**Hand-over after the customer visit: robot vacuum cleaner**

The customer sells household appliances through retail chains and wants an entry-level robot vacuum cleaner for flats with hard floors and short-pile carpet. Its buyers have no time for a daily sweep, and many keep pets. The plan is 50,000 a year.

What they asked for:

- It turns on the spot inside a 380 mm circle, soft parts that bend away not counted, and passes under furniture with 100 mm clear.
- At most 3.5 kg, since people carry it between floors.
- Rating plate as on the rest of their range: 14.4 V, 24 W. At least 60 minutes of cleaning per charge, at 0.25 m/s or faster.
- It gets over 8 mm door strips with its dirt on board.
- It holds 300 ml of dirt, up to 0.2 kg. The owner rinses the dirt container under the tap.
- Fine dust must stay inside. They specify 500 Pa from the fan.
- It picks up dust along the skirting on at least one side.
- It notices walls and furniture, and does not drive down stairs.
- Pet hair can be cleared from the dirt pickup without tools.
- The top wipes clean with a damp cloth.

It must work with their existing charging dock. The dock has two contact plates for 4 mm contacts, one above the other, centred 36 and 54 mm over the floor. It gives 20 V at 0.65 A and sends a 38 kHz infrared signal, which the robot has to pick up from any side. The same supply also comes on a 5.5 x 2.1 mm plug, centre positive, for people who don't use the dock.

Price decides this order. They want to pay no more than US$65 ex works, battery included and dock excluded. They would accept a heavier machine before a dearer one.

---

**1. What the floor asks of the drive**

At the limits, 3.5 kg plus 0.2 kg of dirt weighs 36 N. I assume a drag of 0.2 on short pile, brushes included, so the tyres must push 7.3 N. At an 8 mm strip, a wheel of 33 mm radius carrying half of 32 N (3.3 kg, the expected loaded mass) needs 16 N x 21.5 mm = 0.34 N m.

**2. A round body on two wheels and a castor**

A square body inside a 380 mm circle could be only 380/1.41 = 269 mm wide. A round one can be 320 mm and turns out of any corner. The driven wheels stand 270 mm apart, 4 mm behind the centre. A castor carries the nose.

**3. Wheel drive: spur gears in a swinging arm**

- Each wheel has a brushed 2 W motor at 5,000 rpm. A worm drive at 40 % efficiency would give 2 x 0.4 / 0.29 = 2.8 N per wheel, or 5.5 N in all, which is too little.
- Three spur stages, 12:44, 12:48 and 12:48, give 58.7:1, 85 rpm and 0.29 m/s. At 75 % efficiency each wheel gets 0.17 N m. I rate it at 0.15 N m, so both push 2 x 0.15 / 0.033 = 9.1 N. The peak is 0.7 N m.
- The closed gear case is also the suspension arm, 56 mm from pivot to axle, so there is no separate link. It drops 19 degrees, or 18 mm at the tyre, when the belly hangs on a strip.
- A tension spring pulls a lever on the arm and presses the tyre down with about 7 N, an estimate still to be tested. In normal running, ribs in the well cap carry the weight over the axle.
- The case is PA6-GF30, to hold the gear centres. A sintered bush carries the axle next to the wheel.

**4. Getting the nose over a strip**

A bare 22 mm castor roller meets an 8 mm edge at 74 degrees and needs 3.5 times its load as push. So the fork has a dome ahead of the roller. It meets the same edge at 31 degrees, or 0.6 times the load before friction. On the centre line it ends 4.3 mm over the floor, so the roller takes the edge low down.

**5. Lifting dirt with 24 W**

- Suction alone loses. A slot of 160 x 5 mm at 500 Pa passes 0.023 m³/s, which is 11.5 W of air power. At 30 % efficiency that takes 38 W.
- Two rollers therefore throw the dirt: a flap roller of 14 mm radius and a bristle roller of 21 mm, turning in opposite senses. One 7 W motor drives both, at 1,575 and 834 rpm. A second motor would only add cost.
- Rollers fixed in the chassis would be pushed 2.7 mm into the floor when the nose stands on an 8 mm strip (8 x 39/117). They hang instead in a head on two trailing arms, which lets the bristle roller move from 2 mm down to 6.5 mm up.
- The guard under the rollers comes off with two finger latches. The rollers then tilt out for hair removal.
- A side brush reaches 14 mm past the right side and sweeps dirt inward. A screw would ask for a screwdriver each time hair has to come off, so its hub clicks over a rubber ring on the shaft.

**6. A dirt container that can be rinsed**

A fan in the chassis would need a second air seal. I put fan and filters in the container's lid, which lifts off, so the clear tub holds nothing electrical. Two sprung contacts feed the fan. The tub holds 0.38 litres. The 52 mm impeller at 12,000 rpm has a tip speed of 33 m/s, so density times speed squared is 1,280 Pa. A simple open wheel should give about 40 % of that.

**7. Feeling, seeing and docking**

- A sliding bumper needs guides and return springs, and it would carry the dock contacts and sensors with it. I fix the rubber band and lay four membrane strips under its two rows of studs. That is cheaper and keeps the dock contacts in place.
- Five infrared pairs look outward and four look at the floor. A switch over each wheel arm reports a dropped wheel.
- An edge between 62 and 90 mm high passes over the studs and is not surely felt, nor is an obstacle under 28 mm high. So a magnet, pressed in with its marked south pole outward, turns with the castor roller, and a Hall switch 13 mm above it gives one pulse every 2 x 3.14 x 11 = 69 mm. In reverse and in turns on the spot the castor swings the magnet away from the switch, so only the way straight ahead counts. If the pulses stop there while the wheels turn, the robot is stuck.
- A parabolic mirror in the turret brings the dock's signal from all sides to one receiver.
- Four touch keys read through the shell's 2 mm deck and a closed 3 mm acrylic top, so there are no gaps round the keys.

**8. Battery**

One hour at 24 W is 24 Wh. Twelve NiMH cells of 2.2 Ah give 14.4 x 2.2 = 31.7 Wh. Four lithium cells would save over 300 g but need a protection circuit. The customer prefers mass to cost, so NiMH it is, at 550 g.

**How the pieces are made at 50,000 a year**

- Most parts of the body, the brush head and the fan: injection-moulded ABS with 0.75 degrees of draft. Gear cases: PA6-GF30. Slides form the side openings.
- Windows and tub: moulded polycarbonate. The five front windows are dark red.
- Gears: acetal and PA6, so that unlike plastics mesh.
- Top plate: laser cut from acrylic sheet. It is flat, and the sheet brings its own gloss.
- Band and tyres: pressed rubber. Flap roller: TPE moulded over a square stainless shaft.
- Contacts: stamped phosphor bronze. Castor stem: cold headed. Seals: die cut.
- Bought: motors, battery, side brush gear motor with its rubber ring, bronze bushes, switches, castor magnet, sprung dock contacts, filter packs, screws.

**Cables**

The main board has 25 sockets, one for each module. Only the turret's receiver is wired through the touch board. One connector series serves signals and wheels, a second the other motors and charging, a third the battery and main switch. Leads to the shell have loops so that it can be lifted, and the roller motor's leads swing with the head.

**Order of assembly**

1. Floor sensors, castor, its Hall switch and side brush motor into the chassis.
2. Wheel modules, well caps, drop switches and springs.
3. Brush head, its pivot caps, and the throat in front of the bin.
4. Bumper, battery terminals, main board.
5. Bin, then the shell with top plate and keys, screwed from below.
6. Corner caps, battery, bottom cover, side brush, guard.

For service, the side brush is meant to pull off by hand. The battery lies behind the bottom cover, which comes off after the side brush and two screws.

**Check against the brief**

- Turning circle 380 mm: met, 337 mm over the dock contacts.
- Height 100 mm: met, 90 mm over the turret.
- Mass 3.5 kg: met, 3.1 kg.
- 14.4 V, 24 W: the voltage is met, 12 x 1.2 V. The 24 W are not shown: the motors are rated to give 2 x 2 + 7 + 8 + 1.5 = 20.5 W, which would take 85 % efficiency. The draw must be measured, and the fan or roller motor slowed if it is higher.
- 60 minutes: not shown until the draw is known. At 24 W a new pack gives 31.7/24 h = 79 minutes. It falls to 60 at 76 % capacity.
- 0.25 m/s: met, 0.29 m/s.
- 8 mm strip: missed when either side leads by more than about 20 degrees. The side brush hub, 2.5 mm over the floor, then meets the strip before the castor has climbed it or after it has come down, with an almost upright face. At smaller angles it is to be tested: even with the castor on top of the strip the hub barely clears it, and the tyres need a grip of 21.5/25 = 0.86 on the edge. Torque suffices, 0.34 N m against a peak of 0.7. The hub and its motor must go up by 7.5 mm, flush with the underside at 10 mm, with the recess and the slope of the tufts worked out anew. A slanting crossing is then still to be tested: with only the left wheel on the strip, the robot tips about the line from right wheel to castor, and the hub, 48 mm beyond that line against the left wheel's 177 mm, sinks by 8 x 48/177 = 2.2 mm and just touches. The edge of its flat foot, 55 mm beyond the line, therefore needs a height of 8 + 8 x 55/177 = 10.5 mm, and the underside round it must rise too. The model below still lacks the raised hub, and it can't be released without it.
- 300 ml: met, 380 ml. 0.2 kg of dirt: rails and latch to be tested.
- Rinsing: met.
- 500 Pa and fine dust: to be tested.
- Skirting: to be tested. Only the right side has a brush.
- Walls and furniture: to be tested. Only the castor's Hall switch reports an edge between 62 and 90 mm high or an obstacle under 28 mm, and its reach is to be tested. Nothing senses a wall behind the robot. The controller, still to be programmed, must therefore let it back 100 mm at most, and only straight along a way on which the castor has just given three pulses. They stand for 2 x 69 = 138 mm, so the body stays where it has already been. With less way behind it, the robot turns on the spot. It can still hit what has moved in behind it since.
- Stairs: missed in turns on the spot, where a wheel can back over an edge that nothing has checked, otherwise to be tested. No sensor looks at the floor behind, so in reverse only the drop switches warn. They act once a wheel is already over the edge, and the robot can fall on someone. The same limit of 100 mm after 138 mm keeps the tyres on floor that has just carried them. A turn on the spot also takes one wheel back, by up to 270/2 = 135 mm. With less way behind the robot, nothing has checked that floor, and again only the drop switch warns. So a floor sensor must be added behind each wheel, which the model lacks. A dropped wheel or the main switch clears the count, so a robot that was lifted starts forwards. Only from the dock may it always back 100 mm, since it can have been set there by hand. It then takes up 325 + 100 = 425 mm, and the manual must ask for half a metre of free, level floor in front of the dock.
- Hair without tools: met for both rollers, to be tested for the side brush. The ring must hold its hub at work and let it go by hand. Whether fingers can grip the raised hub in its deeper recess is to be tested too.
- Wipe-clean top: met.
- Dock: contact heights, 4 mm size and plug are met. The upper contact is wired as plus, and the customer must be asked whether the dock's is too. Reception from all sides is to be tested.
- US$65: not costed. Parts, moulds and assembly must be priced before release. Brushed motors, NiMH cells, the fixed bumper and one motor for two rollers serve it.

One more open point: the roller gear case runs only 4 mm over the floor and will touch carpet pile. Its drag on short pile must be measured. If the drive can't spare it, smaller roller gears must let the case rise.

design.py (build123d, millimetres) builds the pieces and their assembly, and ends with product, the parts list, where each made piece names the folder of its shop programs. Its other words: bodies: what moves as one, the first standing still; joins: how the copies of a body hold; joints: a tree, each at 0 in the pose drawn; stops: copies that meet at the end of a range; couples: gears, screws, belts and cables; followers: pushed along until they touch; rolls: how it runs on the floor; springs: their two ends; cables: drawn only; order: each copy with the way it comes from, and how far; show: about six seconds of the product at work; along: threaded on before the wire is fixed; limbs: a latch, tab or flap that bends as part of its piece; yearly: how many are made in a year; spec: the ratings, loads, sizes and flows of such a product; drives: what moves each axis; tools: tool points with their payload. Part 1 of 4:

FILE: design.py
"""The nose points to -y, the robot's left side is +x."""

from functools import cache
from itertools import accumulate
from math import acos, asin, atan2, cos, degrees, dist, pi, radians, sin, sqrt, tan

from build123d import *


# Mouldings
DRAFT = 0.75
SLOPE = tan(radians(DRAFT))
WALL, FLOOR = 2.6, 3
COVER = 1.8  # covers that lie in the underside
GAP = 0.2  # seams and running fits
PILOT, CLEAR = 2.3, 3.2  # holes for 2.9 thread-forming screws
SMALL_PILOT, SMALL_CLEAR = 1.75, 2.4  # and for 2.2 screws
BOARD = 1.6

# Body; angles count from the nose toward the left side
R = 160
HEIGHT = 90
TOP, DECK, SKIRT, BASE = 83, 78, 19.5, 10
FLAT_R, EDGE_Z = 141, 18  # the underside is flat to this radius, then rises to the rim
PLATE_R, PLATE = 156.5, 3
LIP_TOP = 23.5
SHELL_SCREWS = [(s * x, y) for x, y in ((72, -116), (57.5, -22)) for s in (1, -1)]
CORNER_SCREWS = [(115, 91), (-115, 91)]
SCREW_SEAT, TOWER_FOOT = 18.8, 21
COVER_Y, COVER_R, TONGUE_X, TONGUE_Y = -69, 153, 50, -16.5
COVER_SCREWS, COVER_SEAT, COVER_CUP = [(56, -79), (-56, -79)], 12.6, 14.2
TAB_X, TAB_W, TAB_REACH = 23.3, 8, 2
CAP_R = 154
TURRET_Y, TURRET_R = -125, 10
TURRET_SCREWS, TURRET_BOARD_Z = [(17, TURRET_Y), (-17, TURRET_Y)], 72
EYE_Z, EYE_DEPTH = 73, 4.4
PANEL_ANGLE, PANEL_Z, PANEL_W, PANEL_H, PANEL_DEPTH, PANEL_RIM = 118, 43.5, 35, 39, 7, 1.1
KEYS, TOUCH_SCREWS, TOUCH_Z, TOUCH_SIZE = [-27, -9, 9, 27], [(36, 0), (-36, 0)], 73, (82, 36)

# Bumper
BAND_ANGLE, BAND_TOP, BAND, BAND_CORNER = 85, 69, 2.9, 14
MID_Z = 45
STUDS, STUD_PITCH, STUD_ROW, STUD_HEIGHT = 40, 4, 15, 3.5
WINDOW_PITCH, WINDOW_W, WINDOW_H = 100 / 3, 68, 16
WINDOW_ANGLES = [k * WINDOW_PITCH for k in (0, 1, -1, 2, -2)]
DOCK_PITCH, DOCK_COLLAR, DOCK_SEAT, DOCK_D, DOCK_PROUD = 18, 3.2, 0.6, 4, 4.8
DOCK_STROKE, BARREL_D, BARREL_FLANGE, BARREL_SEAT, BARREL_END = 2.2, 5, 6.4, 3.6, 12.5
STRIP_ROW, STRIP_H, STRIP, STRIP_ANGLE, STRIP_TAIL = 15.5, 6, 0.5, 81, 15
CARRIER, CARRIER_ANGLE, CARRIER_TOP, CARRIER_EAR_R, CARRIER_EARS = 2.2, 87, 70.4, 149, [9.5, -9.5, 44, -44]
SENSOR_SIZE, SENSOR_HOLES, SENSOR_DEPTH, EYES_APART = (30, 11), 24, 9, 7.8
HOOD, SEPTUM, HOOD_PEGS, PEG_D = (15.2, 6.2, 5.85), 2.6, [(0, 1.8), (0, -1.8)], 1.2
CLIFFS, CLIFF_W, CLIFF_H = [(20, 142), (-20, 142), (68, 148.5), (-68, 148.5)], 18, 9
COLLAR_TOP, CLIFF_Z = 22.5, 24

# Battery and main board: twelve 4/5 sub-C cells
PACK, PACK_Y, BOX_TOP = (93, 69, 36), -55, 48.3
KEY_X, KEY_DEPTH, PULL_TAB = 23.3, 4, (16, 50, 0.3)
TERMINALS_AT, TERMINAL_BLOCK, TERMINAL_PITCH, TERMINAL_EARS, TERMINAL_SEAT = (2, -24.5), (14, 4.6), 4, 23, 54
MAIN_SIZE, MAIN_Y, MAIN_Z = (136, 70), -63, 55.5
MAIN_SCREWS = [(x, y) for x in (44, -44) for y in (-85, -33)]
# JST sockets on the main board, one for each module
PH, XH, VH = (2, 4.5, 8), (2.5, 5.8, 9.8), (3.96, 15, 8.5)  # pitch, depth, height with the plug; VH lies on its side
SIDES = {"left": 1, "right": -1}
FRONT_ROW, REAR_ROW, SIDE_ROW = -93, -33, 62
SENSOR_SOCKETS = {"inner floor": 31, "near wall": 41, "far wall": 51, "outer floor": 61}
PLUGS = {  # series, ways, and each socket's x, y and turn
    "Sensor plug": (PH, 3, {"front wall": (-9.5, FRONT_ROW, 0), "castor": (27, -82, 0),
                            **{f"{hand} {name}": (side * x, FRONT_ROW, 0) for hand, side in SIDES.items() for name, x in SENSOR_SOCKETS.items()}}),
    "Bump plug": (PH, 4, {f"{hand} bump": (side * 20.7, FRONT_ROW, 0) for hand, side in SIDES.items()}),
    "Wheel plug": (PH, 5, {f"{hand} wheel": (side * SIDE_ROW, -63, 90) for hand, side in SIDES.items()}),
    "Small plug": (PH, 2, {"lamp": (-0.5, FRONT_ROW, 0), **{f"{hand} drop": (side * SIDE_ROW, -52, 90) for hand, side in SIDES.items()}}),
    "Signal plug": (PH, 6, {"top": (2, REAR_ROW, 0)}),
    "Power plug": (XH, 2, {"side brush": (-SIDE_ROW, -80, 90), "rollers": (-28, REAR_ROW, 0), "fan": (-14, REAR_ROW, 0)}),
    "Charge plug": (XH, 3, {"dock": (9.5, FRONT_ROW, 0), "jack": (-SIDE_ROW, -41, 90)}),
    "Battery plug": (VH, 3, {"battery": (23, -42, 180)}),
    "Switch plug": (VH, 2, {"switch": (54, -42, 90)}),
}

# Castor
CASTOR_Y, CASTOR_WELL, TRAIL, CASTOR_R, CASTOR_W, FORK_R, DOME_Z = -121, 22, 8, 11, 24, 20.8, 4
FORK_Z, FORK_TOP, WELL_TOP, TUBE_TOP, STEM_D, AXLE_BORE = 13, 34, 36, 56, 4, 2.95
STEM_BUSH = (5.5, 6, 9.5, 0.75)  # outside, length, and the flange's diameter and thickness
CASTOR_MAGNET = (4, 8, 5.4)  # diameter, length, and distance from the roller's axle
HALL_AT, HALL_Z, HALL_SIZE = (5, -110.5), 27.2, (8, 6)

# Wheels and their arms; an arm's z runs outboard from its inner face
WHEEL_Y, WHEEL_R, TYRE_W, HUB_R, LUGS, TREAD = 4, 33, 20, 28.5, 26, 2
ARM_X, ARM_W, ARM_WALL = 110, 14, 2
SHIFT, BACKLASH, PINION = 0.3, 0.16, 12
STAGES = [(0.5, 44), (0.6, 48), (0.8, 48)]  # module and teeth of each wheel
SHAFTS = [sum(m * (PINION + n) / 2 for m, n in STAGES[:k]) for k in range(4)]
ARM = SHAFTS[-1]
PIVOT_Z, DROP, SADDLE_GAP = 30, 19, 0.1
TILT = degrees(asin((PIVOT_Z - WHEEL_R) / ARM))
PIVOT_Y = WHEEL_Y - ARM * cos(radians(TILT))
ARM_SCREWS, ARM_SEAT, ARM_BOSS = [(-8.6, 0), (40, 17.5), (40, -17.5)], 11.8, 10.3
TRUNNION_R, STUB_R, LEVER_FRONT, LEVER_REAR, LEVER = 13.9, 3.5, 10, 4, 3
TYRE_Z, HEX_Z, HUB_Z, AXLE_HEX = ARM_W + 1, 23, 30.5, 6.4
WELL = (109.1, 124.9, 147.4, -67.2, -33.5, 40)  # inner, middle and outer x; front, middle and rear y
WELL_WALL, WELL_ROOF, TROUGH_Z, DUST_WALL = 1.9, 69.5, 65.8, 40
WELL_SCREWS, BOSS_TOP = [(99, -26), (133, 51)], 24
SPRING_X, SPRING_Z, SPRING_LENGTH, SPRING_D, SPRING_WIRE = ARM_X + ARM_W - ARM_WALL - LEVER / 2, 73.5, 80, 7.4, 0.85
SPRING_Y = PIVOT_Y + LEVER_REAR
PLUNGER_TIP, SWITCH_HOLES, SWITCH_TRAVEL = 7.4, 6.5, 1.35
SWITCH_AT = (SPRING_X - LEVER / 2 - PLUNGER_TIP, SPRING_Y)
# Standard motor sizes 370 and 385: can, length, nose, shaft, thread and pitch of the two screws
MOTOR_370, MOTOR_385 = (24.4, 30.8, 6.5, 2, 3, 17), (27.7, 37.8, 10, 2.3, 2.5, 16)
MOTOR_HOLES, MOTOR_SHAFT = MOTOR_370[5], 10.5

# Side brush
SIDE_AT, SIDE_R, SIDE_TURN, SIDE_RECESS, TUFT_ROOT, TUFT_ANGLE = (-108, -83), 66, -8, 40, (7, 7), 15
SIDE_SCREWS, SIDE_SEAT, SIDE_MOTOR = [(-16, 6), (17, 10.5)], 24, (-7, 28.5)  # from the brush axis

# Brush head; gears and rollers are placed by y and z
BAY_X, BAY_FRONT, BAY_REAR = 106.3, -12, 74.2
HEAD = (-83, 97, -9, 74.8)  # right, left, front, rear
HEAD_SPLIT, LOW_ROOF, ROOF_R, ROOF, REAR_FOOT, REAR_LEAN = 30, 29, 22, 2.6, 14, 3
HEAD_PIVOT, HEAD_FLOAT, PIVOT_D, HEAD_ARM, SADDLE_X = (-64, HEAD_SPLIT), (-1, 3.5), 4, (63, 70), 60.3
FLAP_AT, FLAP_R, BRISTLE_AT, BRISTLE_R = (8, 14), 14, (43, 21), 21
MOUTH_X, MOUTH_Z, GASKET, GASKET_RIM = 76, (26, 44), 4, 4
THROAT_Y, THROAT, THROAT_X, THROAT_SEAT = 75.3, 2.4, 100, 27
THROAT_SCREWS, THROAT_PEGS = [(114, 68), (-114, 68)], [(35, 76.7), (-35, 76.7)]
SHAFT, SHAFT_ENDS, ROLLER_ENDS, DISC_R, BUSH, BUSH_X = 4, (-87.5, 90.5), (-78, 83.5), 10.5, 8, 93.3
BRUSH_MODULE, FLAP_TEETH, IDLER_TEETH, CLUSTER_TEETH, BRISTLE_TEETH, FAST_TEETH, TRAIN_ANGLE = 0.8, 18, 30, 18, 34, 64, 115
CASE_W = 19
CASE_PLAN = [(-5, 10), (1, 4), (60, 4), (72, 12), (72, 24), (53.5, 44), (42, 64), (34, 68), (18, 64), (4, 55), (0.4, 44), (0.4, 28), (-5, 20)]
CASE_SCREWS, CASE_EARS = [(23.8, 10.5), (65, 18), (9.5, 51)], [(-3.7, 33), (57.5, 47)]
CASE_BUSH, COVER_BUSH, ROLLER_FELT = (12, 9, 3), (8, 5, 3), (15, 8.6, 1)  # outside, bore, length
GUARD_Z, GUARD_LUGS, GUARD_LATCHES, GUARD_LATCH_X, GUARD_LATCH_W = 8, [1.4, 57], [19, 54], 102.3, 10
RAMP_NOSE, RAMP_TOP, RAMP_RIBS, SQUEEGEE, SQUEEGEE_LEAN = (63.5, 12), (71.5, 25.8), 8, (170, 13.8, 1), 35
CONTACT_X, CONTACT_W, CONTACT, CONTACT_BEND = 20, 8, 0.3, 1.2
LEAF_Y, LEAF_Z, LEAF_ANGLES, LEAF_LEGS = 67, 61, (75, 40), (11, 2.5)
PAD_Y, PAD_LEG = 90.5, 6.8

# Bin and fan
BIN_X, BIN_FRONT, BIN_RAIL, TUB_TOP, BIN_TOP, BIN_WALL = 99, 80, 24, 66, 77.6, 2.8
TUB_X, RAIL_X, RAIL_END, RAIL_R = 98.5, 94.4, 126, 156.4
RING_Y, KEYWAYS, GRIP_X, GRIP_Y = 121, [88, 92], 41, (146, 151)
CATCH_Y, CATCH_Z, CATCH_X, CATCH_W, CATCH_OPEN = 111, 50, 99.5, 10, 4
FAN_AT, FAN_R, EYE_R, BLADES, FAN_DECK = (0, 117), 26, 14, 9, 50.3
ROOM_X, ROOM_FRONT, ROOM_WALL, DUCT_FRONT, DUCT_Z, POD_R, POD_Z, PLENUM_REAR, LID = 37.4, 86.6, 2.2, 133, 27.3, 13.5, 16.6, 144, 1.8
FILTER_AT, FILTER_SIZE, FILTER_Z, PLEATS, SEAL, SEAL_FITTED = (65, 104.5), (39, 31), 56, 12, 3, 2
DECK_SCREWS, LID_SCREWS, LEAD_HOLE = [(31.5, 95), (-31.5, 95)], [(42, 88), (60, 128)], (33, 138)
RETAINER, RETAINER_OPEN = (2 * MOUTH_X - 2, 23, 0.5), 50
VENTS, VENT_SIZE, VENT_PITCH, VENT_Z = (4, 6), (15, 1.6), (17.5, 3.4), 38
LATCH_X, LATCH_Y, LATCH_Z, LATCH_TRAVEL, HOOK_W = 13, 151, 62.8, 3, 12

CUT, KEEP = Mode.SUBTRACT, Mode.INTERSECT


# Sketches

def outline(*corners, r=0):
    with BuildSketch() as sketch:
        Polygon(*corners, align=None)
        if r:
            fillet(sketch.vertices(), r)
    return sketch.sketch


def rect(x0, x1, y0, y1, r=0):
    return outline((x0, y0), (x1, y0), (x1, y1), (x0, y1), r=r)


def centred(width, height, r=0):
    return rect(-width / 2, width / 2, -height / 2, height / 2, r)


def discs(r, *centres):
    with BuildSketch() as sketch:
        with Locations(*centres or [(0, 0)]):
            Circle(r)
    return sketch.sketch


def oval(length, width):
    with BuildSketch() as sketch:
        SlotOverall(length, width)
    return sketch.sketch


def hexagon(across_flats):
    with BuildSketch() as sketch:
        RegularPolygon(across_flats / 2, 6, major_radius=False)
    return sketch.sketch


def toward(start, length, angle):
    return (start[0] + length * cos(radians(angle)), start[1] + length * sin(radians(angle)))


def bearing(start, end):
    return degrees(atan2(end[1] - start[1], end[0] - start[0]))


def belt(*wheels):
    """The outline of a belt round circles (x, y, r), given anticlockwise."""
    pairs = list(zip(wheels, wheels[1:] + wheels[:1]))
    sides = [bearing(a, b) - degrees(acos((a[2] - b[2]) / dist(a[:2], b[:2]))) for a, b in pairs]
    with BuildSketch() as sketch:
        with BuildLine():
            for k, (a, b) in enumerate(pairs):
                CenterArc(a[:2], a[2], sides[k - 1], (sides[k] - sides[k - 1]) % 360)
                Line(toward(a, a[2], sides[k]), toward(b, b[2], sides[k]))
        make_face()
    return sketch.sketch


def around(angle, r):
    return toward((0, 0), r, angle - 90)


def sector(first, last, inner=100, outer=400):
    steps = [first + (last - first) * k / 4 for k in range(5)]
    return outline(*[around(a, outer) for a in steps], *[around(a, inner) for a in steps[::-1]])


def teeth(count, module, shift=0):
    """Involute teeth of 20 degrees, the first on +x."""
    pressure, pitch = radians(20), module * count / 2
    base, tip, root = pitch * cos(pressure), pitch + module * (1 + shift), pitch - module * (1.25 - shift)
    involute = lambda a: tan(a) - a
    half = lambda r: degrees((pi / 2 + 2 * shift * tan(pressure) - BACKLASH / 2) / count + involute(pressure) - involute(acos(min(base / r, 1))))
    foot = base if base > root + 0.1 else root
    flank, edges = [foot, (foot + tip) / 2, tip], []
    for k in range(count):
        at = lambda r, side, n=k: toward((0, 0), r, 360 * n / count + side * half(r))
        edges += [Edge.make_three_point_arc(*[at(r, -1) for r in flank]), Edge.make_line(at(tip, -1), at(tip, 1)),
                  Edge.make_three_point_arc(*[at(r, 1) for r in flank[::-1]]), Edge.make_line(at(root, 1), at(root, -1, k + 1))]
        if foot > root:
            edges += [Edge.make_line(at(root, side), at(foot, side)) for side in (1, -1)]
    return Face(Wire(edges))


# Solids and features

def prism(sketch, z0, z1, angle=0):
    """A sketch carried from z0 to z1, narrowing on the way by the draft angle."""
    solids = []
    for face in sketch.faces():
        solid = Solid.extrude(Pos(0, 0, z0) * face, (0, 0, z1 - z0))
        if angle:
            sides = [f for f in solid.faces() if abs(f.normal_at().Z) < 0.5]
            solid = solid.draft(sides, Plane((0, 0, z0), z_dir=(0, 0, z1 - z0)), angle)
        solids.append(solid)
    return solids[0] if len(solids) == 1 else Part(solids)


def turned(*profile):
    """A profile of (radius, z) revolved about z."""
    with BuildPart() as solid:
        with BuildSketch(Plane.XZ):
            Polygon(*profile, align=None)
        revolve(axis=Axis.Z)
    return solid.part.solid()


def along_x(sketch, x0, x1, angle=0):
    """A sketch in y and z carried along x."""
    return Plane.YZ.location * prism(sketch, x0, x1, angle)


def along_y(sketch, y0, y1, angle=0):
    """A sketch in x and z carried along y."""
    return Plane.XZ.location * prism(sketch, -y0, -y1, angle)


def pad(sketch, z0, z1, angle=0):
    add(prism(sketch, z0, z1, angle))


def pocket(sketch, z0, z1, angle=0):
    add(prism(sketch, z0, z1, angle), mode=CUT)


def bosses(places, d, top, foot):
    """Round bosses, d across at their free end."""
    pad(discs(d / 2, *places), top, foot, -DRAFT)


def holes(places, d, z0, z1, angle=0):
    pocket(discs(d / 2, *places), z0, z1, angle)


def lead_in(place, d, z, way, size=0.3):
    """Chamfers the mouth of a bore that runs from z up (way 1) or down (-1)."""
    add(Pos(*place) * turned((0, z), (d / 2 + size, z), (d / 2 - 0.1, z + way * (size + 0.1)), (0, z + way * (size + 0.1))), mode=CUT)


def both_sides(places):
    return [(side * x, y) for side in (1, -1) for x, y in places]


def flipped(shape):
    return shape.mirror(Plane.YZ)


# The skin

def wall_r(z, inset=0):
    return R - inset - (z - SKIRT) * SLOPE


def drum(inset, z0, z1):
    """All that lies within the side wall, less an inset."""
    return turned((0, z0), (wall_r(z0, inset), z0), (wall_r(z1, inset), z1), (0, z1))


def hoop(outer, inner, z0, z1):
    return turned((wall_r(z0, inner), z0), (wall_r(z0, outer), z0), (wall_r(z1, outer), z1), (wall_r(z1, inner), z1))


def under_z(r):
    return BASE + max(r - FLAT_R, 0) * (EDGE_Z - BASE) / (R - FLAT_R)


def dish(lift):
    """All that lies under the underside, lifted."""
    return turned((0, 0), (R + 5, 0), (R + 5, under_z(R + 5) + lift), (FLAT_R, BASE + lift), (0, BASE + lift))


def lip(inset):
    """A locating lip that stands on the floor's rim."""
    return turned((R - inset - 2, BASE), (R - inset + 0.15, BASE), (R - inset, LIP_TOP), (R - inset - 1.8, LIP_TOP))


def facing(angle, z, inset=0):
    """A place on the side wall: z points out of it, y up."""
    x, y = around(angle, 1)
    return Plane((*around(angle, wall_r(z, inset)), z), x_dir=(-y, x, 0), z_dir=(x, y, SLOPE)).location


def barrel(z, inset):
    """The side wall near a place on it, in that place's axes."""
    return along_y(discs(wall_r(z, inset), (0, -wall_r(z))), -40, 40)


def cliff_place(angle, r, z=0):
    return Pos(*around(angle, r), z) * Rot(0, 0, angle)


@cache
def band_notch(inset=0):
    with BuildPart() as notch:
        angle = BAND_ANGLE - degrees(inset / R)
        pad(sector(-angle, angle), BASE, BAND_TOP - inset, DRAFT)
        ends = [e for e in notch.edges().group_by(Axis.Z)[-1] if abs(e.center().Y) < 40 and e.length > 200]
        fillet(ends, BAND_CORNER - inset)
    return notch.part


def bin_plan(inset, front):
    """The bin from above: straight sides that spread at 45 degrees to the rim."""
    x, rise = BIN_X - inset, inset * sqrt(2)
    return outline((-x, front), (x, front), (x, x + rise), (240 - rise, 240), (rise - 240, 240), (-x, x + rise))


def bin_notch():
    return prism(bin_plan(-0.5, BIN_FRONT - 1), SKIRT, DECK, DRAFT)


def cover_plan(grow, r):
    x, y = TONGUE_X + grow, COVER_Y + grow
    with BuildSketch() as plan:
        Circle(r)
        Polygon((-R, -R - 5), (R, -R - 5), (R, y), (x, y), (x, TONGUE_Y + grow), (-x, TONGUE_Y + grow), (-x, y), (-R, y), align=None, mode=KEEP)
    return plan.sketch


def tab_slots():
    """The room for the bottom cover's two tabs: in front of their ledges, and over them."""
    slots = lambda y0, y1: Sketch([rect(x - TAB_W / 2 - 0.5, x + TAB_W / 2 + 0.5, y0, y1) for x in (TAB_X, -TAB_X)])
    edge = TONGUE_Y + GAP
    return prism(slots(edge - 5, edge), BASE, BASE + COVER + FLOOR + GAP), prism(slots(edge, edge + TAB_REACH + 0.3), BASE + COVER, LIP_TOP + 1, -DRAFT)


def corner_plan(grow):
    with BuildSketch() as plan:
        Polygon((96.5, 81), (101, 76.8), (122, 76.8), (145, 86), (145, 148), (96.5, 99.5), align=None)
        Circle(CAP_R, mode=KEEP)
        fillet(plan.vertices().sort_by(Axis.X)[-1], 3)
        if grow:
            offset(amount=grow, kind=Kind.INTERSECTION)
    return plan.sketch


def well_plan(grow):
    x0, x1, x2, y0, y1, y2 = [v + grow * way for v, way in zip(WELL, (-1, 1, 1, -1, -1, 1))]
    return outline((x0, y0), (x1, y0), (x1, y1), (x2, y1), (x2, y2), (x0, y2))


def saddles():
    """The two bearings of a wheel arm, split between chassis and well cap."""
    at = (PIVOT_Y, PIVOT_Z)
    return [along_x(discs(TRUNNION_R + SADDLE_GAP, at), WELL[0] - 4, WELL[0] + 1), along_x(discs(STUB_R + SADDLE_GAP, at), WELL[1] - 1, WELL[1] + 4)]


def battery_bay(grow):
    x, y = PACK[0] / 2 + 0.5 + grow, PACK[1] / 2 + 0.5 + grow
    return prism(rect(-x, x, PACK_Y - y, PACK_Y + y, 2 + grow), BOX_TOP + grow, BASE - 1, -DRAFT)


def castor_well(grow):
    return prism(discs(CASTOR_WELL + grow, (0, CASTOR_Y)), BASE - 1, WELL_TOP + grow, DRAFT)


CARRIER_SCREWS = [around(a, CARRIER_EAR_R) for a in CARRIER_EARS]
CARRIER_SEAT = CARRIER_TOP - CARRIER
PIVOT_SCREWS = [(SADDLE_X, HEAD_PIVOT[0] + way * 6) for way in (1, -1)]
SIDE_BOSSES = [(SIDE_AT[0] + x, SIDE_AT[1] + y) for x, y in SIDE_SCREWS]
TERMINAL_SCREWS = [(TERMINALS_AT[0] + side * TERMINAL_EARS / 2, TERMINALS_AT[1]) for side in (1, -1)]
SENSOR_SCREWS = [(SENSOR_HOLES / 2, 0), (-SENSOR_HOLES / 2, 0)]
CLIFF_SCREWS = [toward(around(a, r), x, a) for a, r in CLIFFS for x, _ in SENSOR_SCREWS]


# Body

def bay_wall(near, far, end=155):
    """A wall beside the bin, between two insets from the bin's outline."""
    path = lambda i: [(BIN_X - i, BIN_FRONT - 0.5), (BIN_X - i, BIN_X - i + i * sqrt(2)), ((end - i) / sqrt(2), (end + i) / sqrt(2))]
    return outline(*path(far), *path(near)[::-1])


def over_rail(drop=0):
    """All that lies over the bin's rails, which fall toward the rear by the draft angle."""
    height = lambda y: BIN_RAIL - drop + (RAIL_END - y) * SLOPE
    return along_x(outline((60, height(60)), (R + 20, height(R + 20)), (R + 20, TOP), (60, TOP)), -R, R)


def rail_shelf():
    """The rail's straight rear part, which reaches into the slot over the tub's wing."""
    with BuildSketch() as plan:
        Polygon((RAIL_X, 97), (RAIL_X + 1, 97), (RAIL_X + 1, 100.4), (RAIL_X + 19, 118.4), (RAIL_X + 3, RAIL_END), (RAIL_X, RAIL_END - 8), align=None)
        Circle(RAIL_R, mode=KEEP)
    return plan.sketch


def bin_rail():
    with BuildPart() as rail:
        pad(bay_wall(BIN_X - RAIL_X, 2.4, RAIL_R), BIN_RAIL + 1, BASE, -DRAFT)
        pad(rail_shelf(), BIN_RAIL - 2.9, BIN_RAIL + 1)
        add(over_rail(), mode=CUT)
        # a ramp leads the bin up
        add(along_x(outline((RAIL_END - 9, BIN_RAIL + 0.2), (RAIL_END, BIN_RAIL - 2.2), (RAIL_END, BIN_RAIL + 1)), RAIL_X - 1, R), mode=CUT)
    return rail.part


def pivot_bore():
    return along_x(discs(PIVOT_D / 2 + SADDLE_GAP, HEAD_PIVOT), SADDLE_X - 4, SADDLE_X + 4)


def make_chassis():
    with BuildPart() as chassis:
        # floor, raised over the bottom cover and the corner caps
        pad(discs(R), BASE, SKIRT)
        add(dish(FLOOR), mode=KEEP)
        corner = prism(corner_plan(2), BASE, LIP_TOP) & dish(COVER + FLOOR)
        add([prism(cover_plan(FLOOR, COVER_R + 1.4), BASE, LIP_TOP) & dish(COVER + FLOOR), corner, flipped(corner)])
        # lips behind the bumper carrier and the shell's skirt
        side_lip = lip(WALL + 0.3) & prism(sector(CARRIER_ANGLE + 1, 133), BASE, LIP_TOP, DRAFT)
        add([lip(BAND + CARRIER + 0.3) & prism(sector(-CARRIER_ANGLE, CARRIER_ANGLE), BASE, LIP_TOP, DRAFT), side_lip, flipped(side_lip)])
        # battery box with the main board's bosses, castor well with its bearing tube
        add([battery_bay(FLOOR), castor_well(FLOOR)])
        bosses(MAIN_SCREWS, 6, MAIN_Z, BOX_TOP + 1)
        bosses(TERMINAL_SCREWS, 4.6, TERMINAL_SEAT, BOX_TOP + 1)
        bosses([(0, CASTOR_Y)], 10, TUBE_TOP, WELL_TOP + 1)
        # wheel wells, and the walls and rails of the brush and bin bays
        walls = [prism(well_plan(WELL_WALL), PIVOT_Z, BASE, -DRAFT),
                 prism(rect(WELL[0] - 1.9, WELL[0] - 0.3, WELL[5] + 1, BIN_FRONT + 1), LIP_TOP, BASE, -DRAFT),
                 prism(rect(BIN_X + 1, WELL[0] - 0.3, BIN_FRONT - 0.5, BIN_FRONT + 1), LIP_TOP, BASE, -DRAFT),
                 prism(bay_wall(-0.1, -1.6), TUB_TOP - 2, BASE, -DRAFT), bin_rail()]
        add(walls + [flipped(w) for w in walls])
        pad(rect(-WELL[0] + 1, WELL[0] - 1, BAY_FRONT - 2, BAY_FRONT - 0.4), LIP_TOP, BASE, -DRAFT)
        # dust walls from the battery box to the wells, clear of the head's arms
        front, rear, inner, outer = BAY_FRONT - 2.3, BAY_FRONT - 0.5, HEAD_ARM[0] - 1.5, HEAD_ARM[1] + 1.5
        elbow = outline((43, front - 4), (44.8, front - 4), (44.8, front), (inner, front), (inner, rear), (43, rear))
        for plan, top in ((elbow, DUST_WALL), (rect(outer, WELL[0] - 2.5, front, rear), DUST_WALL), (rect(BAY_X - 4, WELL[0] - 1, front + GAP, rear - GAP), PIVOT_Z - 1)):
            wall = prism(plan, top, BASE, -DRAFT)
            add([wall, flipped(wall)])
        # ribs that tie the battery box to the wheel wells and the castor well to the rim, and the saddles of the head's pivots
        for side in (1, -1):
            for x0, x1, y in ((PACK[0] / 2 + 2, WELL[0] - 1, -35.5), (PACK[0] / 2 + 2, SADDLE_X, HEAD_PIVOT[0]), (CASTOR_WELL - 4, 96, -107)):
                pad(rect(side * x0, side * x1, y - 0.7, y + 0.7), LIP_TOP - 2, BASE, -DRAFT)
            pad(rect(side * (SADDLE_X - 0.6), side * (SADDLE_X + 2.3), PIVOT_SCREWS[1][1], PIVOT_SCREWS[0][1]), HEAD_SPLIT, BASE, -DRAFT)
        bosses(both_sides(PIVOT_SCREWS), 4.8, HEAD_SPLIT, BASE)
        # screw cups, towers and bosses
        bosses(SHELL_SCREWS, 10.6, TOWER_FOOT, BASE)
        bosses(CORNER_SCREWS, 15.4, TOWER_FOOT, BASE)
        bosses(COVER_SCREWS, 14, COVER_CUP + 2, BASE)
        bosses(COVER_SCREWS + both_sides(WELL_SCREWS), 6, BOSS_TOP, BASE)
        bosses(CARRIER_SCREWS, 8.2, CARRIER_SEAT, BASE)
        bosses(THROAT_SCREWS, 6, THROAT_SEAT, BASE)
        bosses(SIDE_BOSSES, 6, SIDE_SEAT, BASE)
        with Locations(*[cliff_place(*c) for c in CLIFFS]):
            pad(centred(CLIFF_W + 3.2, CLIFF_H + 3.2), COLLAR_TOP, BASE, -DRAFT)
        bosses(CLIFF_SCREWS, 4.6, CLIFF_Z, BASE)
        # the underside, with the seats of its covers
        corner = prism(corner_plan(GAP), 0, LIP_TOP) & dish(COVER)
        add(dish(0), mode=CUT)
        add([prism(cover_plan(GAP, COVER_R + GAP), 0, LIP_TOP) & dish(COVER), corner, flipped(corner)], mode=CUT)
        add([battery_bay(0), castor_well(0), *tab_slots()], mode=CUT)
        holes([SIDE_AT], SIDE_RECESS, 0, BASE + 0.6)
        # a cup in the castor well's roof brings the Hall switch down to the roller's magnet
        with Locations(HALL_AT):
            pad(centred(*[size + 3 for size in HALL_SIZE]), HALL_Z - 1.2, WELL_TOP + 1, -DRAFT)
            pocket(centred(*[size + 2 * GAP for size in HALL_SIZE]), HALL_Z, WELL_TOP + FLOOR + 1, -DRAFT)
        # the key lets the battery in one way only
        pad(rect(KEY_X - 1, KEY_X + 1, PACK_Y - PACK[1] / 2 - 2, PACK_Y - PACK[1] / 2 + KEY_DEPTH - 0.5), BASE + COVER + 1, BOX_TOP + 1, -DRAFT)
        # wheel openings: the floor stays under the pivot and behind the arm
        floor = (prism(rect(100, 130, -80, -52.5), 0, LIP_TOP) + prism(rect(100, ARM_X + ARM_W, 28, 50), 0, LIP_TOP)) & dish(FLOOR)
        well = prism(well_plan(0), PIVOT_Z, BASE - 1, DRAFT) - floor
        add([well, flipped(well)], mode=CUT)
        add([shape for s in (*saddles(), pivot_bore()) for shape in (s, flipped(s))], mode=CUT)
        # brush and bin bays, floor sensor windows, side brush shaft
        pocket(rect(-BAY_X, BAY_X, BAY_FRONT, BAY_REAR, 1), 0, LIP_TOP)
        pocket(bin_plan(BIN_X - RAIL_X, BIN_FRONT - 0.6), BIN_RAIL - 2.9, 0, -DRAFT)
        with Locations(*[cliff_place(*c) for c in CLIFFS]):
            pocket(centred(CLIFF_W, CLIFF_H, 1), CLIFF_Z, BASE - 1, DRAFT)
            pocket(centred(CLIFF_W + 0.6, CLIFF_H + 6), COLLAR_TOP, CLIFF_Z, -DRAFT)
        holes([SIDE_AT], 9.6, 0, LIP_TOP)
        # battery vents and the hole for its terminal block
        with Locations((0, PACK_Y - 3)):
            with GridLocations(9, 24, 8, 2):
                pocket(oval(18, 3).rotate(Axis.Z, 90), BOX_TOP, BOX_TOP + FLOOR)
        with Locations(TERMINALS_AT):
            pocket(centred(*[size + 2 * GAP for size in TERMINAL_BLOCK]), BOX_TOP, BOX_TOP + FLOOR)
        # screw holes
        holes(SHELL_SCREWS, 6.8, SCREW_SEAT, 0, -DRAFT)
        holes(CORNER_SCREWS, 11.8, SCREW_SEAT, 0, -DRAFT)
        holes(SHELL_SCREWS + CORNER_SCREWS, CLEAR, BASE, TOWER_FOOT)
        holes(COVER_SCREWS, 10.2, COVER_CUP, 0)
        holes(CARRIER_SCREWS, 4.6, CARRIER_SEAT - 9, 0, -DRAFT)
        holes(COVER_SCREWS, PILOT, BASE, BOSS_TOP)
        holes(CARRIER_SCREWS, PILOT, CARRIER_SEAT - 9, CARRIER_SEAT)
        holes(MAIN_SCREWS, PILOT, BOX_TOP, MAIN_Z)
        holes(TERMINAL_SCREWS, SMALL_PILOT, BOX_TOP, TERMINAL_SEAT)
        holes(both_sides(WELL_SCREWS) + THROAT_SCREWS, PILOT, BASE + 3, THROAT_SEAT)
        holes(THROAT_PEGS, 2 + GAP, BASE + 1, BASE + FLOOR)
        holes(both_sides(PIVOT_SCREWS), SMALL_PILOT, HEAD_SPLIT - 9, HEAD_SPLIT)
        holes(SIDE_BOSSES, PILOT, SIDE_SEAT - 8.5, SIDE_SEAT)
        holes(CLIFF_SCREWS, SMALL_PILOT, CLIFF_Z - 5.7, CLIFF_Z)
        holes([(0, CASTOR_Y)], STEM_BUSH[0] - 0.04, WELL_TOP, TUBE_TOP)
        lead_in((0, CASTOR_Y), STEM_BUSH[0], WELL_TOP, 1)
        lead_in((0, CASTOR_Y), STEM_BUSH[0], TUBE_TOP, -1)
    return chassis.part


def make_bottom_cover():
    with BuildPart() as cover:
        pad(cover_plan(0, COVER_R), BASE, LIP_TOP)
        add(dish(COVER), mode=KEEP)
        add(dish(0), mode=CUT)
        pad(discs(4.85, *COVER_SCREWS), BASE + 1, COVER_CUP)
        # two tabs hook over the chassis and carry the battery's end of the cover
        back, tip, low = TONGUE_Y - 2.5, TONGUE_Y + TAB_REACH, BASE + COVER + 0.1
        tab = outline((back, BASE + 1), (TONGUE_Y, BASE + 1), (TONGUE_Y, low), (tip - 0.4, low), (tip, low + 0.4), (tip, low + 1.6), (back, low + 1.6))
        add([along_x(tab, x - TAB_W / 2, x + TAB_W / 2) for x in (TAB_X, -TAB_X)])
        holes(COVER_SCREWS, 6.5, BASE, COVER_SEAT)
        holes(COVER_SCREWS, CLEAR, BASE, COVER_CUP)
        holes([(0, CASTOR_Y)], 2 * CASTOR_WELL, 0, LIP_TOP)
        holes([SIDE_AT], SIDE_RECESS, 0, BASE + 0.6)
        holes([SIDE_AT], 9.6, 0, LIP_TOP)
        with Locations(*[cliff_place(*c) for c in CLIFFS[:2]]):
            pocket(centred(CLIFF_W, CLIFF_H, 1), 0, LIP_TOP)
        # three vent slots
        with Locations((0, -61)):
            with GridLocations(0, 7, 1, 3):
                pocket(oval(34, 1.8), 0, LIP_TOP)
        # seat of the rating label
        with Locations(cliff_place(34, 122)):
            pocket(centred(32, 22, 1), 0, BASE + 0.3)
    return cover.part


@cache
def make_left_corner_cap():
    with BuildPart() as cap:
        pad(corner_plan(0), BASE, LIP_TOP)
        add(dish(COVER), mode=KEEP)
        bosses(CORNER_SCREWS[:1], 11.4, SCREW_SEAT, BASE)
        add(dish(0), mode=CUT)
        holes(CORNER_SCREWS[:1], 8.2, SCREW_SEAT - COVER, 0, -DRAFT)
        holes(CORNER_SCREWS[:1], CLEAR, BASE, SCREW_SEAT)
    return cap.part


def make_right_corner_cap():
    with BuildPart() as cap:
        mirror(make_left_corner_cap(), Plane.YZ)
    return cap.part


def panel_opening(reach):
    """The window and rebate of the left side panel. Their front edges run along x, as the mould's slide does."""
    def opening(width, height, depth):
        front, rear = [toward(around(PANEL_ANGLE, wall_r(PANEL_Z, depth)), way * width / 2, PANEL_ANGLE) for way in (-1, 1)]
        plan = outline(front, toward(front, reach, 0), toward(rear, reach, PANEL_ANGLE - 90), rear)
        return prism(plan, PANEL_Z - height / 2, PANEL_Z + height / 2)

    return opening(PANEL_W + 0.3, PANEL_H + 0.3, PANEL_RIM + 1.4) - drum(PANEL_RIM + 0.05, 0, TOP) + opening(PANEL_W - 3.7, PANEL_H - 3.7, WALL + 1)


def lamp_hole(reach):
    return along_y(discs(3.05 / 2, (0, EYE_Z)), -R - reach, EYE_DEPTH + 1.5 - R)


def make_shell():
    towers, deck_top = SHELL_SCREWS + CORNER_SCREWS, TOP - PLATE
    with BuildPart() as shell:
        add(drum(0, SKIRT, TOP))
        fillet(shell.edges().sort_by(Axis.Z)[-1], 0.8)
        add(drum(WALL, SKIRT, DECK), mode=CUT)
        pocket(discs(PLATE_R + GAP), deck_top, TOP)
        add([band_notch(), bin_notch()], mode=CUT)
        # screw towers, cored from under the top plate; bosses and ribs
        bosses(towers, 7.8, TOWER_FOOT, DECK + 1)
        bosses(TURRET_SCREWS, 4.8, TURRET_BOARD_Z, DECK + 1)
        bosses(TOUCH_SCREWS, 4.8, TOUCH_Z, DECK + 1)
        # the ribs leave room for the brush motor and the fan's contacts
        for x0, y in ((-40, 24), (-40, 41), (-104, 58)):
            pad(rect(x0, 104, y - 0.65, y + 0.65), DECK - 6, DECK + 1, -DRAFT)
        for x in (-104, -78, -52, -30, 0, 30, 52, 78, 104):
            pad(rect(x - 0.65, x + 0.65, 23 if x > -40 else 57, BIN_FRONT - 4), DECK - 6, DECK + 1, -DRAFT)
        for side in (1, -1):
            pad(rect(side * 29, side * 106, BIN_FRONT - 4.4, BIN_FRONT - 3), DECK - 10, DECK + 1, -DRAFT)
        holes(towers, 4.6, TOWER_FOOT + 10, deck_top, -DRAFT)
        holes(towers, PILOT, TOWER_FOOT, TOWER_FOOT + 10)
        holes(TURRET_SCREWS + TOUCH_SCREWS, SMALL_PILOT, TURRET_BOARD_Z, DECK + 0.8)
        # turret, key lamps, and the slot that the bin's hook catches in
        holes([(0, TURRET_Y)], 2 * TURRET_R + 0.4, DECK, TOP)
        holes([(x, 0) for x in KEYS], 4, DECK, TOP)
        pocket(rect(-HOOK_W / 2 - 1, HOOK_W / 2 + 1, LATCH_Y - 2, LATCH_Y + 3.1), DECK, deck_top)
        # docking lamp and side panels
        with Locations(facing(0, EYE_Z)):
            pad(rect(-3, 3, -2.5, DECK + 1 - EYE_Z), -EYE_DEPTH, -1)
        add([lamp_hole(1), panel_opening(8), flipped(panel_opening(8))], mode=CUT)
    return shell.part


def make_top_plate():
    with BuildPart() as plate:
        with BuildSketch():
            Circle(PLATE_R)
            with Locations((0, TURRET_Y)):
                Circle(TURRET_R + GAP, mode=CUT)
        extrude(amount=PLATE)
    return plate.part


def make_turret_cap():
    height = HEIGHT - DECK
    with BuildPart() as cap:
        pad(discs(TURRET_R + 0.08), 0, height, DRAFT)
        fillet(cap.edges().sort_by(Axis.Z)[-1], 0.8)
        pad(discs(TURRET_R + 3), -1.5, 0)
        pocket(discs(TURRET_R - 1.4), -1.5, height - 1.5, DRAFT)
    return cap.part


MIRROR_R, MIRROR_P, RECEIVER_Z = (1, 8.2), 6, TURRET_BOARD_Z + 4


def make_turret_mirror():
    """A turned parabola whose focus is the receiver's lens: level beams from all round meet there."""
    (tip, rim), p, focus = MIRROR_R, MIRROR_P, RECEIVER_Z - (HEIGHT - 1.5)
    low, high = [sqrt(p * p + 2 * p * r) for r in MIRROR_R]
    with BuildPart() as cone:
        with BuildSketch(Plane.XZ):
            with BuildLine():
                Bezier((tip, focus + low), ((low * high - p * p) / (2 * p), focus + (low + high) / 2), (rim, focus + high))
                Polyline((rim, focus + high), (rim, 0), (5.5, 0), (0.5, -3.8), (0, -3.8), (0, focus + low), (tip, focus + low))
            make_face()
        revolve(axis=Axis.Z)
    return cone.part


def side_panel():
    with BuildPart() as panel:
        pad(centred(PANEL_W, PANEL_H, 0.6), -4, 1)
        add(barrel(PANEL_Z, PANEL_RIM), mode=CUT)
        pad(centred(PANEL_W - 4, PANEL_H - 4, 1), 1, -PANEL_DEPTH - 2, DRAFT)
        add(barrel(PANEL_Z, 0), mode=KEEP)
        pocket(centred(PANEL_W - 7, PANEL_H - 7, 1), 1, -PANEL_DEPTH, DRAFT)
    return panel.part


def make_socket_panel():
    with BuildPart() as panel:
        add(side_panel())
        holes([(0, 0)], 8.2, -PANEL_DEPTH - 2, 0)  # for the M8 thread of a 5.5 x 2.1 socket
    return panel.part


def make_switch_panel():
    with BuildPart() as panel:
        add(side_panel())
        pocket(centred(12.9, 19.2), -PANEL_DEPTH - 2, 0)  # standard cut-out of a 19 x 13 rocker switch
    return panel.part


# Bumper

DOCK_PINS = [(0, DOCK_PITCH / 2), (0, -DOCK_PITCH / 2)]
DOCK_PLACES = [Pos(0, -wall_r(MID_Z + z), MID_Z + z) * Rot(90, 0, 0) for _, z in DOCK_PINS]


def carrier_sector():
    return prism(sector(-CARRIER_ANGLE, CARRIER_ANGLE), BASE, TOP, DRAFT)


def carrier_opening(angle, reach):
    """The hole behind a window; the middle three run along y, the outer two along x."""
    x, y = around(angle, wall_r(MID_Z, BAND + CARRIER / 2))
    way = 0 if abs(angle) < 45 else 90 * angle / abs(angle)
    place = Pos(x, y, MID_Z) * Rot(0, 0, way) * Rot(90, 0, 0)
    opening = place * prism(oval(SENSOR_SIZE[0] + 6, WINDOW_H - 7), -17, reach)
    if angle == 0:  # and the holes for the strips' tails and the dock pins' barrels
        bore, seat = BARREL_D / 2 + 0.03, BARREL_FLANGE / 2 + 0.1
        opening += place * prism(discs(1.7, *both_sides([(STRIP_TAIL, STRIP_ROW), (STRIP_TAIL, -STRIP_ROW)])), -3, reach)
        opening += [p * turned((0, -BARREL_END), (bore, -BARREL_END), (bore, -BARREL_SEAT), (seat, -BARREL_SEAT), (seat, reach), (0, reach)) for p in DOCK_PLACES]
    return opening


def make_bumper_carrier():
    """The fixed wall behind the band."""
    with BuildPart() as carrier:
        add(hoop(BAND, BAND + CARRIER, SKIRT, CARRIER_TOP))
        add(carrier_sector(), mode=KEEP)
        # a flange stiffens it between the wheel wells
        add(hoop(BAND + 1, BAND + 5.5, CARRIER_SEAT, CARRIER_TOP) & prism(sector(-70, 70), BASE, TOP))
        pad(discs(4.5, *CARRIER_SCREWS), CARRIER_SEAT, CARRIER_TOP)
        # a rib lengthens the seats of the dock pins' barrels
        foot = MID_Z - DOCK_PITCH / 2 - BARREL_D
        pad(rect(-4, 4, -wall_r(foot, BAND + 1.5), -wall_r(foot, BAND + 5.2)), foot, CARRIER_SEAT + 1, -DRAFT)
        holes(CARRIER_SCREWS, CLEAR, CARRIER_SEAT, CARRIER_TOP)
        add([carrier_opening(a, 14) for a in WINDOW_ANGLES], mode=CUT)
    return carrier.part


def strip_hoop(z, angle, grow=0):
    return hoop(BAND - STRIP - grow / 2, BAND + grow, z - STRIP_H / 2 - grow, z + STRIP_H / 2 + grow) & prism(sector(-angle, angle), 0, TOP)


def make_bumper_band():
    stud = turned((0, -0.5), (5, -0.5), (2.6, 1.4), (2.35, STUD_HEIGHT - 0.4), (1.95, STUD_HEIGHT), (0, STUD_HEIGHT))
    with BuildPart() as band:
        add(hoop(0, BAND, SKIRT, TOP))
        add(band_notch(GAP), mode=KEEP)
        add([strip_hoop(MID_Z + row, STRIP_ANGLE + 0.5, 0.1) for row in (STRIP_ROW, -STRIP_ROW)], mode=CUT)
        with Locations(*[facing(a, MID_Z) for a in WINDOW_ANGLES]):
            pocket(oval(WINDOW_W + 2 * GAP, WINDOW_H + 2 * GAP), -9, 1)
        with Locations(facing(0, MID_Z)):
            holes(DOCK_PINS, 2 * (DOCK_COLLAR + GAP), -4, 1)
        with Locations(*[facing((k - (STUDS - 1) / 2) * STUD_PITCH, MID_Z + row) for k in range(STUDS) for row in (STUD_ROW, -STUD_ROW)]):
            add(stud)
    return band.part


def make_contact_strip(row):
    """One lies under each half of a row of studs, so that a bump is felt on the left, on the right or on both."""
    with BuildPart() as strip:
        add(strip_hoop(MID_Z + row, STRIP_ANGLE / 2 - 0.2))
    return strip.part


@cache
def make_window():
    with BuildPart() as window:
        with BuildSketch(Plane.XY.offset(-10)):
            SlotOverall(WINDOW_W, WINDOW_H)
        extrude(amount=11)
        add(barrel(MID_Z, 0), mode=KEEP)
        add(barrel(MID_Z, BAND), mode=CUT)
        bosses(SENSOR_SCREWS, 4.4, -SENSOR_DEPTH, -2)
        holes(SENSOR_SCREWS, SMALL_PILOT, -SENSOR_DEPTH, -3)
    return window.part


def make_dock_window():
    with BuildPart() as window:
        add(make_window())
        add(prism(discs(DOCK_COLLAR, *DOCK_PINS), -4, DOCK_SEAT) - barrel(MID_Z, BAND))
        holes(DOCK_PINS, DOCK_D + 0.3, -4, 1)
    return window.part


def make_floor_lens():
    """Its flange lies between the chassis and the sensor board; z = 0 is the board's face."""
    with BuildPart() as lens:
        pad(centred(CLIFF_W - 0.4, CLIFF_H - 0.4, 1), 0, -HOOD[2] - 1.3, DRAFT)
        pad(centred(CLIFF_W - 0.4, CLIFF_H + 2), COLLAR_TOP - CLIFF_Z, 0)
        pocket(centred(HOOD[0] + GAP, HOOD[1] + GAP), 0, -HOOD[2] - 0.05, DRAFT)
    return lens.part


def make_sensor_hood():
    """Two black tunnels that lean together. The wall between them reaches the window, so that only an echo from outside finds the receiver."""
    length, width, height = HOOD
    with BuildPart() as hood:
        pad(centred(length, width), 0, height, DRAFT)
        for side in (1, -1):
            with BuildSketch():
                add(rect(side * SEPTUM / 2, side * (length / 2 - 1), 1 - width / 2, width / 2 - 1))
            with BuildSketch(Plane.XY.offset(height)):
                add(rect(side * (SEPTUM / 2 + 0.1), side * (length / 2 - 2.4), 1.2 - width / 2, width / 2 - 1.2))
            loft(mode=CUT)
        with Locations(*HOOD_PEGS):  # square pegs, whose corners crush in the board's round holes
            pad(centred(PEG_D - GAP, PEG_D - GAP), 0, -BOARD + GAP, 3)
    return hood.part


# Circuit boards

def bare_board(size, screws, hole, pegs=(), peg=PEG_D):
    with BuildPart() as board:
        with BuildSketch():
            RectangleRounded(*size, 1.5)
            with Locations(*screws):
                Circle(hole / 2, mode=CUT)
        extrude(amount=BOARD)
        if pegs:
            holes(pegs, peg, 0, BOARD)
    return board.part


TURRET_BOARD_SIZE = (42, 18)
MAIN_HOLES = [(x, y - MAIN_Y) for x, y in MAIN_SCREWS]
TURRET_HOLES = [(x, y - TURRET_Y) for x, y in TURRET_SCREWS]


def make_main_board():
    pins = [toward((x, y - MAIN_Y), VH[0] * (k - (ways - 1) / 2), turn) for series, ways, places in PLUGS.values() if series == VH
            for x, y, turn in places.values() for k in range(ways)]
    return bare_board(MAIN_SIZE, MAIN_HOLES, CLEAR, pins, 1.7)


def make_touch_board():
    return bare_board(TOUCH_SIZE, TOUCH_SCREWS, SMALL_CLEAR)


def make_turret_board():
    return bare_board(TURRET_BOARD_SIZE, TURRET_HOLES, SMALL_CLEAR)


def make_sensor_board():
    return bare_board(SENSOR_SIZE, SENSOR_SCREWS, SMALL_CLEAR, HOOD_PEGS)


# Wheel modules

ARM_SPLIT = ARM_W - ARM_WALL
MOTOR_SCREWS, BRUSH_MOTOR_HOLES = [[(0, size[5] / 2), (0, -size[5] / 2)] for size in (MOTOR_370, MOTOR_385)]
GEAR_PINS = [(x, 0) for x in SHAFTS[1:3]]
PIN_D, PINION_W, AXLE_BUSH_Z = 2, 4.5, HEX_Z - 7
FIRST_STEP, SECOND_STEP, AXLE_STEP = 6.3, 7.2, 6.7  # where each gear steps down from its large wheel


def arm_plan(inset):
    return belt((0, 0, 14.3 - inset), (*ARM_SCREWS[2], 5.6 - inset), (ARM, 0, 22.4 - inset), (*ARM_SCREWS[1], 5.6 - inset))


def web(hub, rim, z0, z1, depth=1):
    """Thins a gear between hub and rim, from both faces."""
    add([turned((hub, z), (rim, z), (rim - 0.3, z + way * depth), (hub + 0.3, z + way * depth)) for z, way in ((z0, 1), (z1, -1))], mode=CUT)

@cache
def make_left_arm_case():
    eye, face = SPRING_Z - PIVOT_Z, ARM_SPLIT - LEVER
    with BuildPart() as case:
        pad(arm_plan(0), ARM_SPLIT, 0, DRAFT)
        # the lever has the spring's hook in its eye and ends the drop; it stands upright when the wheel is home
        with Locations(Rot(0, 0, TILT)):
            pad(rect(-LEVER_FRONT, LEVER_REAR, 10, eye + 3.2, 1), face, ARM_SPLIT)
            pad(discs(2.3, (LEVER_REAR, eye)), face, ARM_SPLIT)
            holes([(LEVER_REAR - 0.2, eye)], 2, 0, ARM_SPLIT)
            # its side holds the drop switch in; this ramp lets it out when the wheel has dropped 13
            add(along_y(outline((-LEVER_FRONT, face), (3.4 - LEVER_FRONT, face), (-LEVER_FRONT, face + 2)), eye - 4.5, eye + 4), mode=CUT)
        pocket(arm_plan(1.6), ARM_SPLIT, ARM_WALL, DRAFT)
        # the motor's cup is the inner trunnion
        pad(discs(TRUNNION_R), 0, -6, DRAFT)
        pocket(discs(MOTOR_370[0] / 2 + 0.1), 0, -6, -DRAFT)
        bosses(ARM_SCREWS, 4.8, ARM_BOSS, 1)
        holes(ARM_SCREWS, SMALL_PILOT, ARM_WALL + 0.5, ARM_BOSS)
        holes([(0, 0)], 6.6, 0, ARM_WALL)
        holes(MOTOR_SCREWS, CLEAR, 0, ARM_WALL)
        holes(GEAR_PINS, PIN_D - 0.02, 0, ARM_WALL)
        holes([(ARM, 0)], 6 + GAP, 0, ARM_WALL)
        lead_in((ARM, 0), 6 + GAP, ARM_WALL, -1)
        lead_in((0, 0), MOTOR_370[0] + 0.4, -6, 1)
    return case.part


def make_right_arm_case():
    with BuildPart() as case:
        mirror(make_left_arm_case(), Plane.XZ)
    return case.part


def make_arm_cover():
    with BuildPart() as cover:
        pad(arm_plan(0), ARM_SPLIT, ARM_W)
        pad(discs(3.6, *ARM_SCREWS), ARM_BOSS, ARM_SPLIT)
        pad(discs(STUB_R), ARM_W, ARM_W + 3.5, DRAFT)
        bosses([(ARM, 0)], 14.6, HEX_Z - 1, ARM_W)
        holes([(0, 0)], 3.6, ARM_SPLIT, ARM_W + 1.8, DRAFT)
        holes([(ARM, 0)], 10.92, AXLE_BUSH_Z, HEX_Z)  # press seat of an 8 x 11 x 6 sintered bush, which the wheel's hub shuts in
        holes([(ARM, 0)], 8.8, AXLE_BUSH_Z, ARM_SPLIT, 2)
        holes(ARM_SCREWS, 4.8, ARM_SEAT, ARM_W)
        holes(ARM_SCREWS, SMALL_CLEAR, ARM_BOSS, ARM_W)
        holes(GEAR_PINS, PIN_D + 0.1, ARM_SPLIT, ARM_W)
        lead_in((ARM, 0), 10.92, HEX_Z - 1, -1, 0.5)
    return cover.part


def motor_pinion(shaft):
    with BuildPart() as gear:
        extrude(teeth(PINION, STAGES[0][0], SHIFT), PINION_W, dir=(0, 0, 1))
        holes([(0, 0)], shaft - 0.05, 0, PINION_W)  # pressed on the motor's knurled shaft
        lead_in((0, 0), shaft - 0.05, 0, 1)
    return gear.part


def make_pinion():
    return motor_pinion(MOTOR_370[3])


def make_first_gear():
    (fine, count), (module, _) = STAGES[:2]
    with BuildPart() as gear:
        pad(teeth(count, fine, -SHIFT), 2.8, FIRST_STEP)
        web(4.6, 8.8, 2.8, FIRST_STEP, 0.8)
        pad(teeth(PINION, module, SHIFT), FIRST_STEP, 11.4)
        pad(discs(2.6), ARM_WALL + GAP, ARM_SPLIT - GAP)
        holes([(0, 0)], PIN_D + GAP / 2, 0, ARM_W)
        lead_in((0, 0), PIN_D + GAP / 2, ARM_WALL + GAP, 1)
    return gear.part


def make_second_gear():
    (fine, count), (module, _) = STAGES[1:]
    with BuildPart() as gear:
        pad(teeth(count, fine, -SHIFT), SECOND_STEP, 11.2)
        web(6.2, 11.8, SECOND_STEP, 11.2)
        add(turned((2.8, 11.2), (6.6, 11.2), (6.6, 10.2), (3, 10.2)), mode=CUT)
        pad(teeth(PINION, module, SHIFT), 2.5, SECOND_STEP)
        pad(discs(2.6), ARM_WALL + GAP, ARM_SPLIT - GAP)
        holes([(0, 0)], PIN_D + GAP / 2, 0, ARM_W)
        lead_in((0, 0), PIN_D + GAP / 2, ARM_WALL + GAP, 1)
    return gear.part


def make_axle_gear():
    module, count = STAGES[2]
    with BuildPart() as gear:
        pad(teeth(count, module, -SHIFT), 2.7, AXLE_STEP)
        web(5.2, 15.8, 2.7, AXLE_STEP)
        with BuildSketch(Plane.XZ):
            Polygon((0, GAP), (3, GAP), (3, ARM_WALL + GAP), (4.8, ARM_WALL + GAP), (4.8, AXLE_STEP), (4.7, ARM_SPLIT - GAP),
                    (4.05, ARM_SPLIT - GAP), (3.94, AXLE_BUSH_Z), (3.94, HEX_Z - 1.2), (3.75, HEX_Z), (0, HEX_Z), align=None)
        revolve(axis=Axis.Z)
        pad(hexagon(AXLE_HEX), HEX_Z, HUB_Z, DRAFT)
        holes([(0, 0)], 3.8, GAP, HEX_Z - 2, DRAFT)
        holes([(0, 0)], PILOT, HEX_Z - 2, HUB_Z)
    return gear.part


def hub_r(z):
    return HUB_R - (z - TYRE_Z) * SLOPE


def make_wheel_hub():
    outer = TYRE_Z + TYRE_W
    with BuildPart() as hub:
        pad(discs(HUB_R), TYRE_Z, outer, DRAFT)
        pocket(discs(HUB_R - 2), TYRE_Z, HUB_Z, DRAFT)
        pocket(discs(HUB_R - 2.2), outer, HUB_Z + 2, DRAFT)
        bosses([(0, 0)], 10.6, HEX_Z, HUB_Z + 1)
        with PolarLocations(0, 6):
            pad(rect(4.5, HUB_R - 1.5, -0.6, 0.6), HEX_Z + 2, HUB_Z + 1, -DRAFT)
        pocket(hexagon(AXLE_HEX + 0.1), HEX_Z, HUB_Z, DRAFT)
        pocket(hexagon(AXLE_HEX + 0.7), HEX_Z, HEX_Z + 0.6, 30)
        holes([(0, 0)], CLEAR, HUB_Z, outer)
    return hub.part


def make_tyre():
    """Three staggered rows of blocks."""
    z0, z1, base = TYRE_Z, TYRE_Z + TYRE_W, WHEEL_R - TREAD
    with BuildPart() as tyre:
        with PolarLocations(0, LUGS):
            pad(rect(base - 1, WHEEL_R + 1, -2.2, 2.2), z0 + 7, z1 - 7)
        with PolarLocations(0, LUGS, 180 / LUGS):
            pad(rect(base - 1, WHEEL_R + 1, -2.2, 2.2), z0, z0 + 6)
            pad(rect(base - 1, WHEEL_R + 1, -2.2, 2.2), z1 - 6, z1)
        add(turned((0, z0), (WHEEL_R - 0.8, z0), (WHEEL_R, z0 + 1.5), (WHEEL_R, z1 - 1.5), (WHEEL_R - 0.8, z1), (0, z1)), mode=KEEP)
        with BuildSketch(Plane.XZ):
            Polygon((hub_r(z0), z0), (base, z0), (base, z1), (hub_r(z1), z1), align=None)
        revolve(axis=Axis.Z)
    return tyre.part


POST_Y = SPRING_Y + SPRING_LENGTH
SLOT_REAR = PIVOT_Y + LEVER_REAR / cos(radians(DROP)) + (TROUGH_Z - PIVOT_Z) * tan(radians(DROP))
SWITCH_SCREW, SWITCH_PEG = [(SWITCH_AT[0], SWITCH_AT[1] + way * SWITCH_HOLES / 2) for way in (-1, 1)]


def barb_window():
    """The window in a well cap through which the spring post's barb is moulded."""
    return prism(rect(SPRING_X - 2, SPRING_X + 2, POST_Y - 3.4, POST_Y), SPRING_Z - 2.2, WELL_ROOF - 3, -DRAFT)


def trough(wall):
    """The spring sinks into this trough in the roof of a well cap when the wheel drops. Its sides slope, to stay clear of the tyre."""
    half, rear = SPRING_D / 2 + GAP + wall, POST_Y - 6
    profile = outline((SLOT_REAR - wall, TROUGH_Z - wall), (rear, WELL_ROOF - wall), (SLOT_REAR - wall, WELL_ROOF - wall / 2))
    axis = Pos(SPRING_X, SLOT_REAR, TROUGH_Z + half - wall) * Rot(bearing((SLOT_REAR, TROUGH_Z), (rear, WELL_ROOF)), 45, 0)
    return along_x(profile, SPRING_X - half, SPRING_X + half) & axis * along_y(centred(2 * half, 2 * half), -half, SPRING_LENGTH)
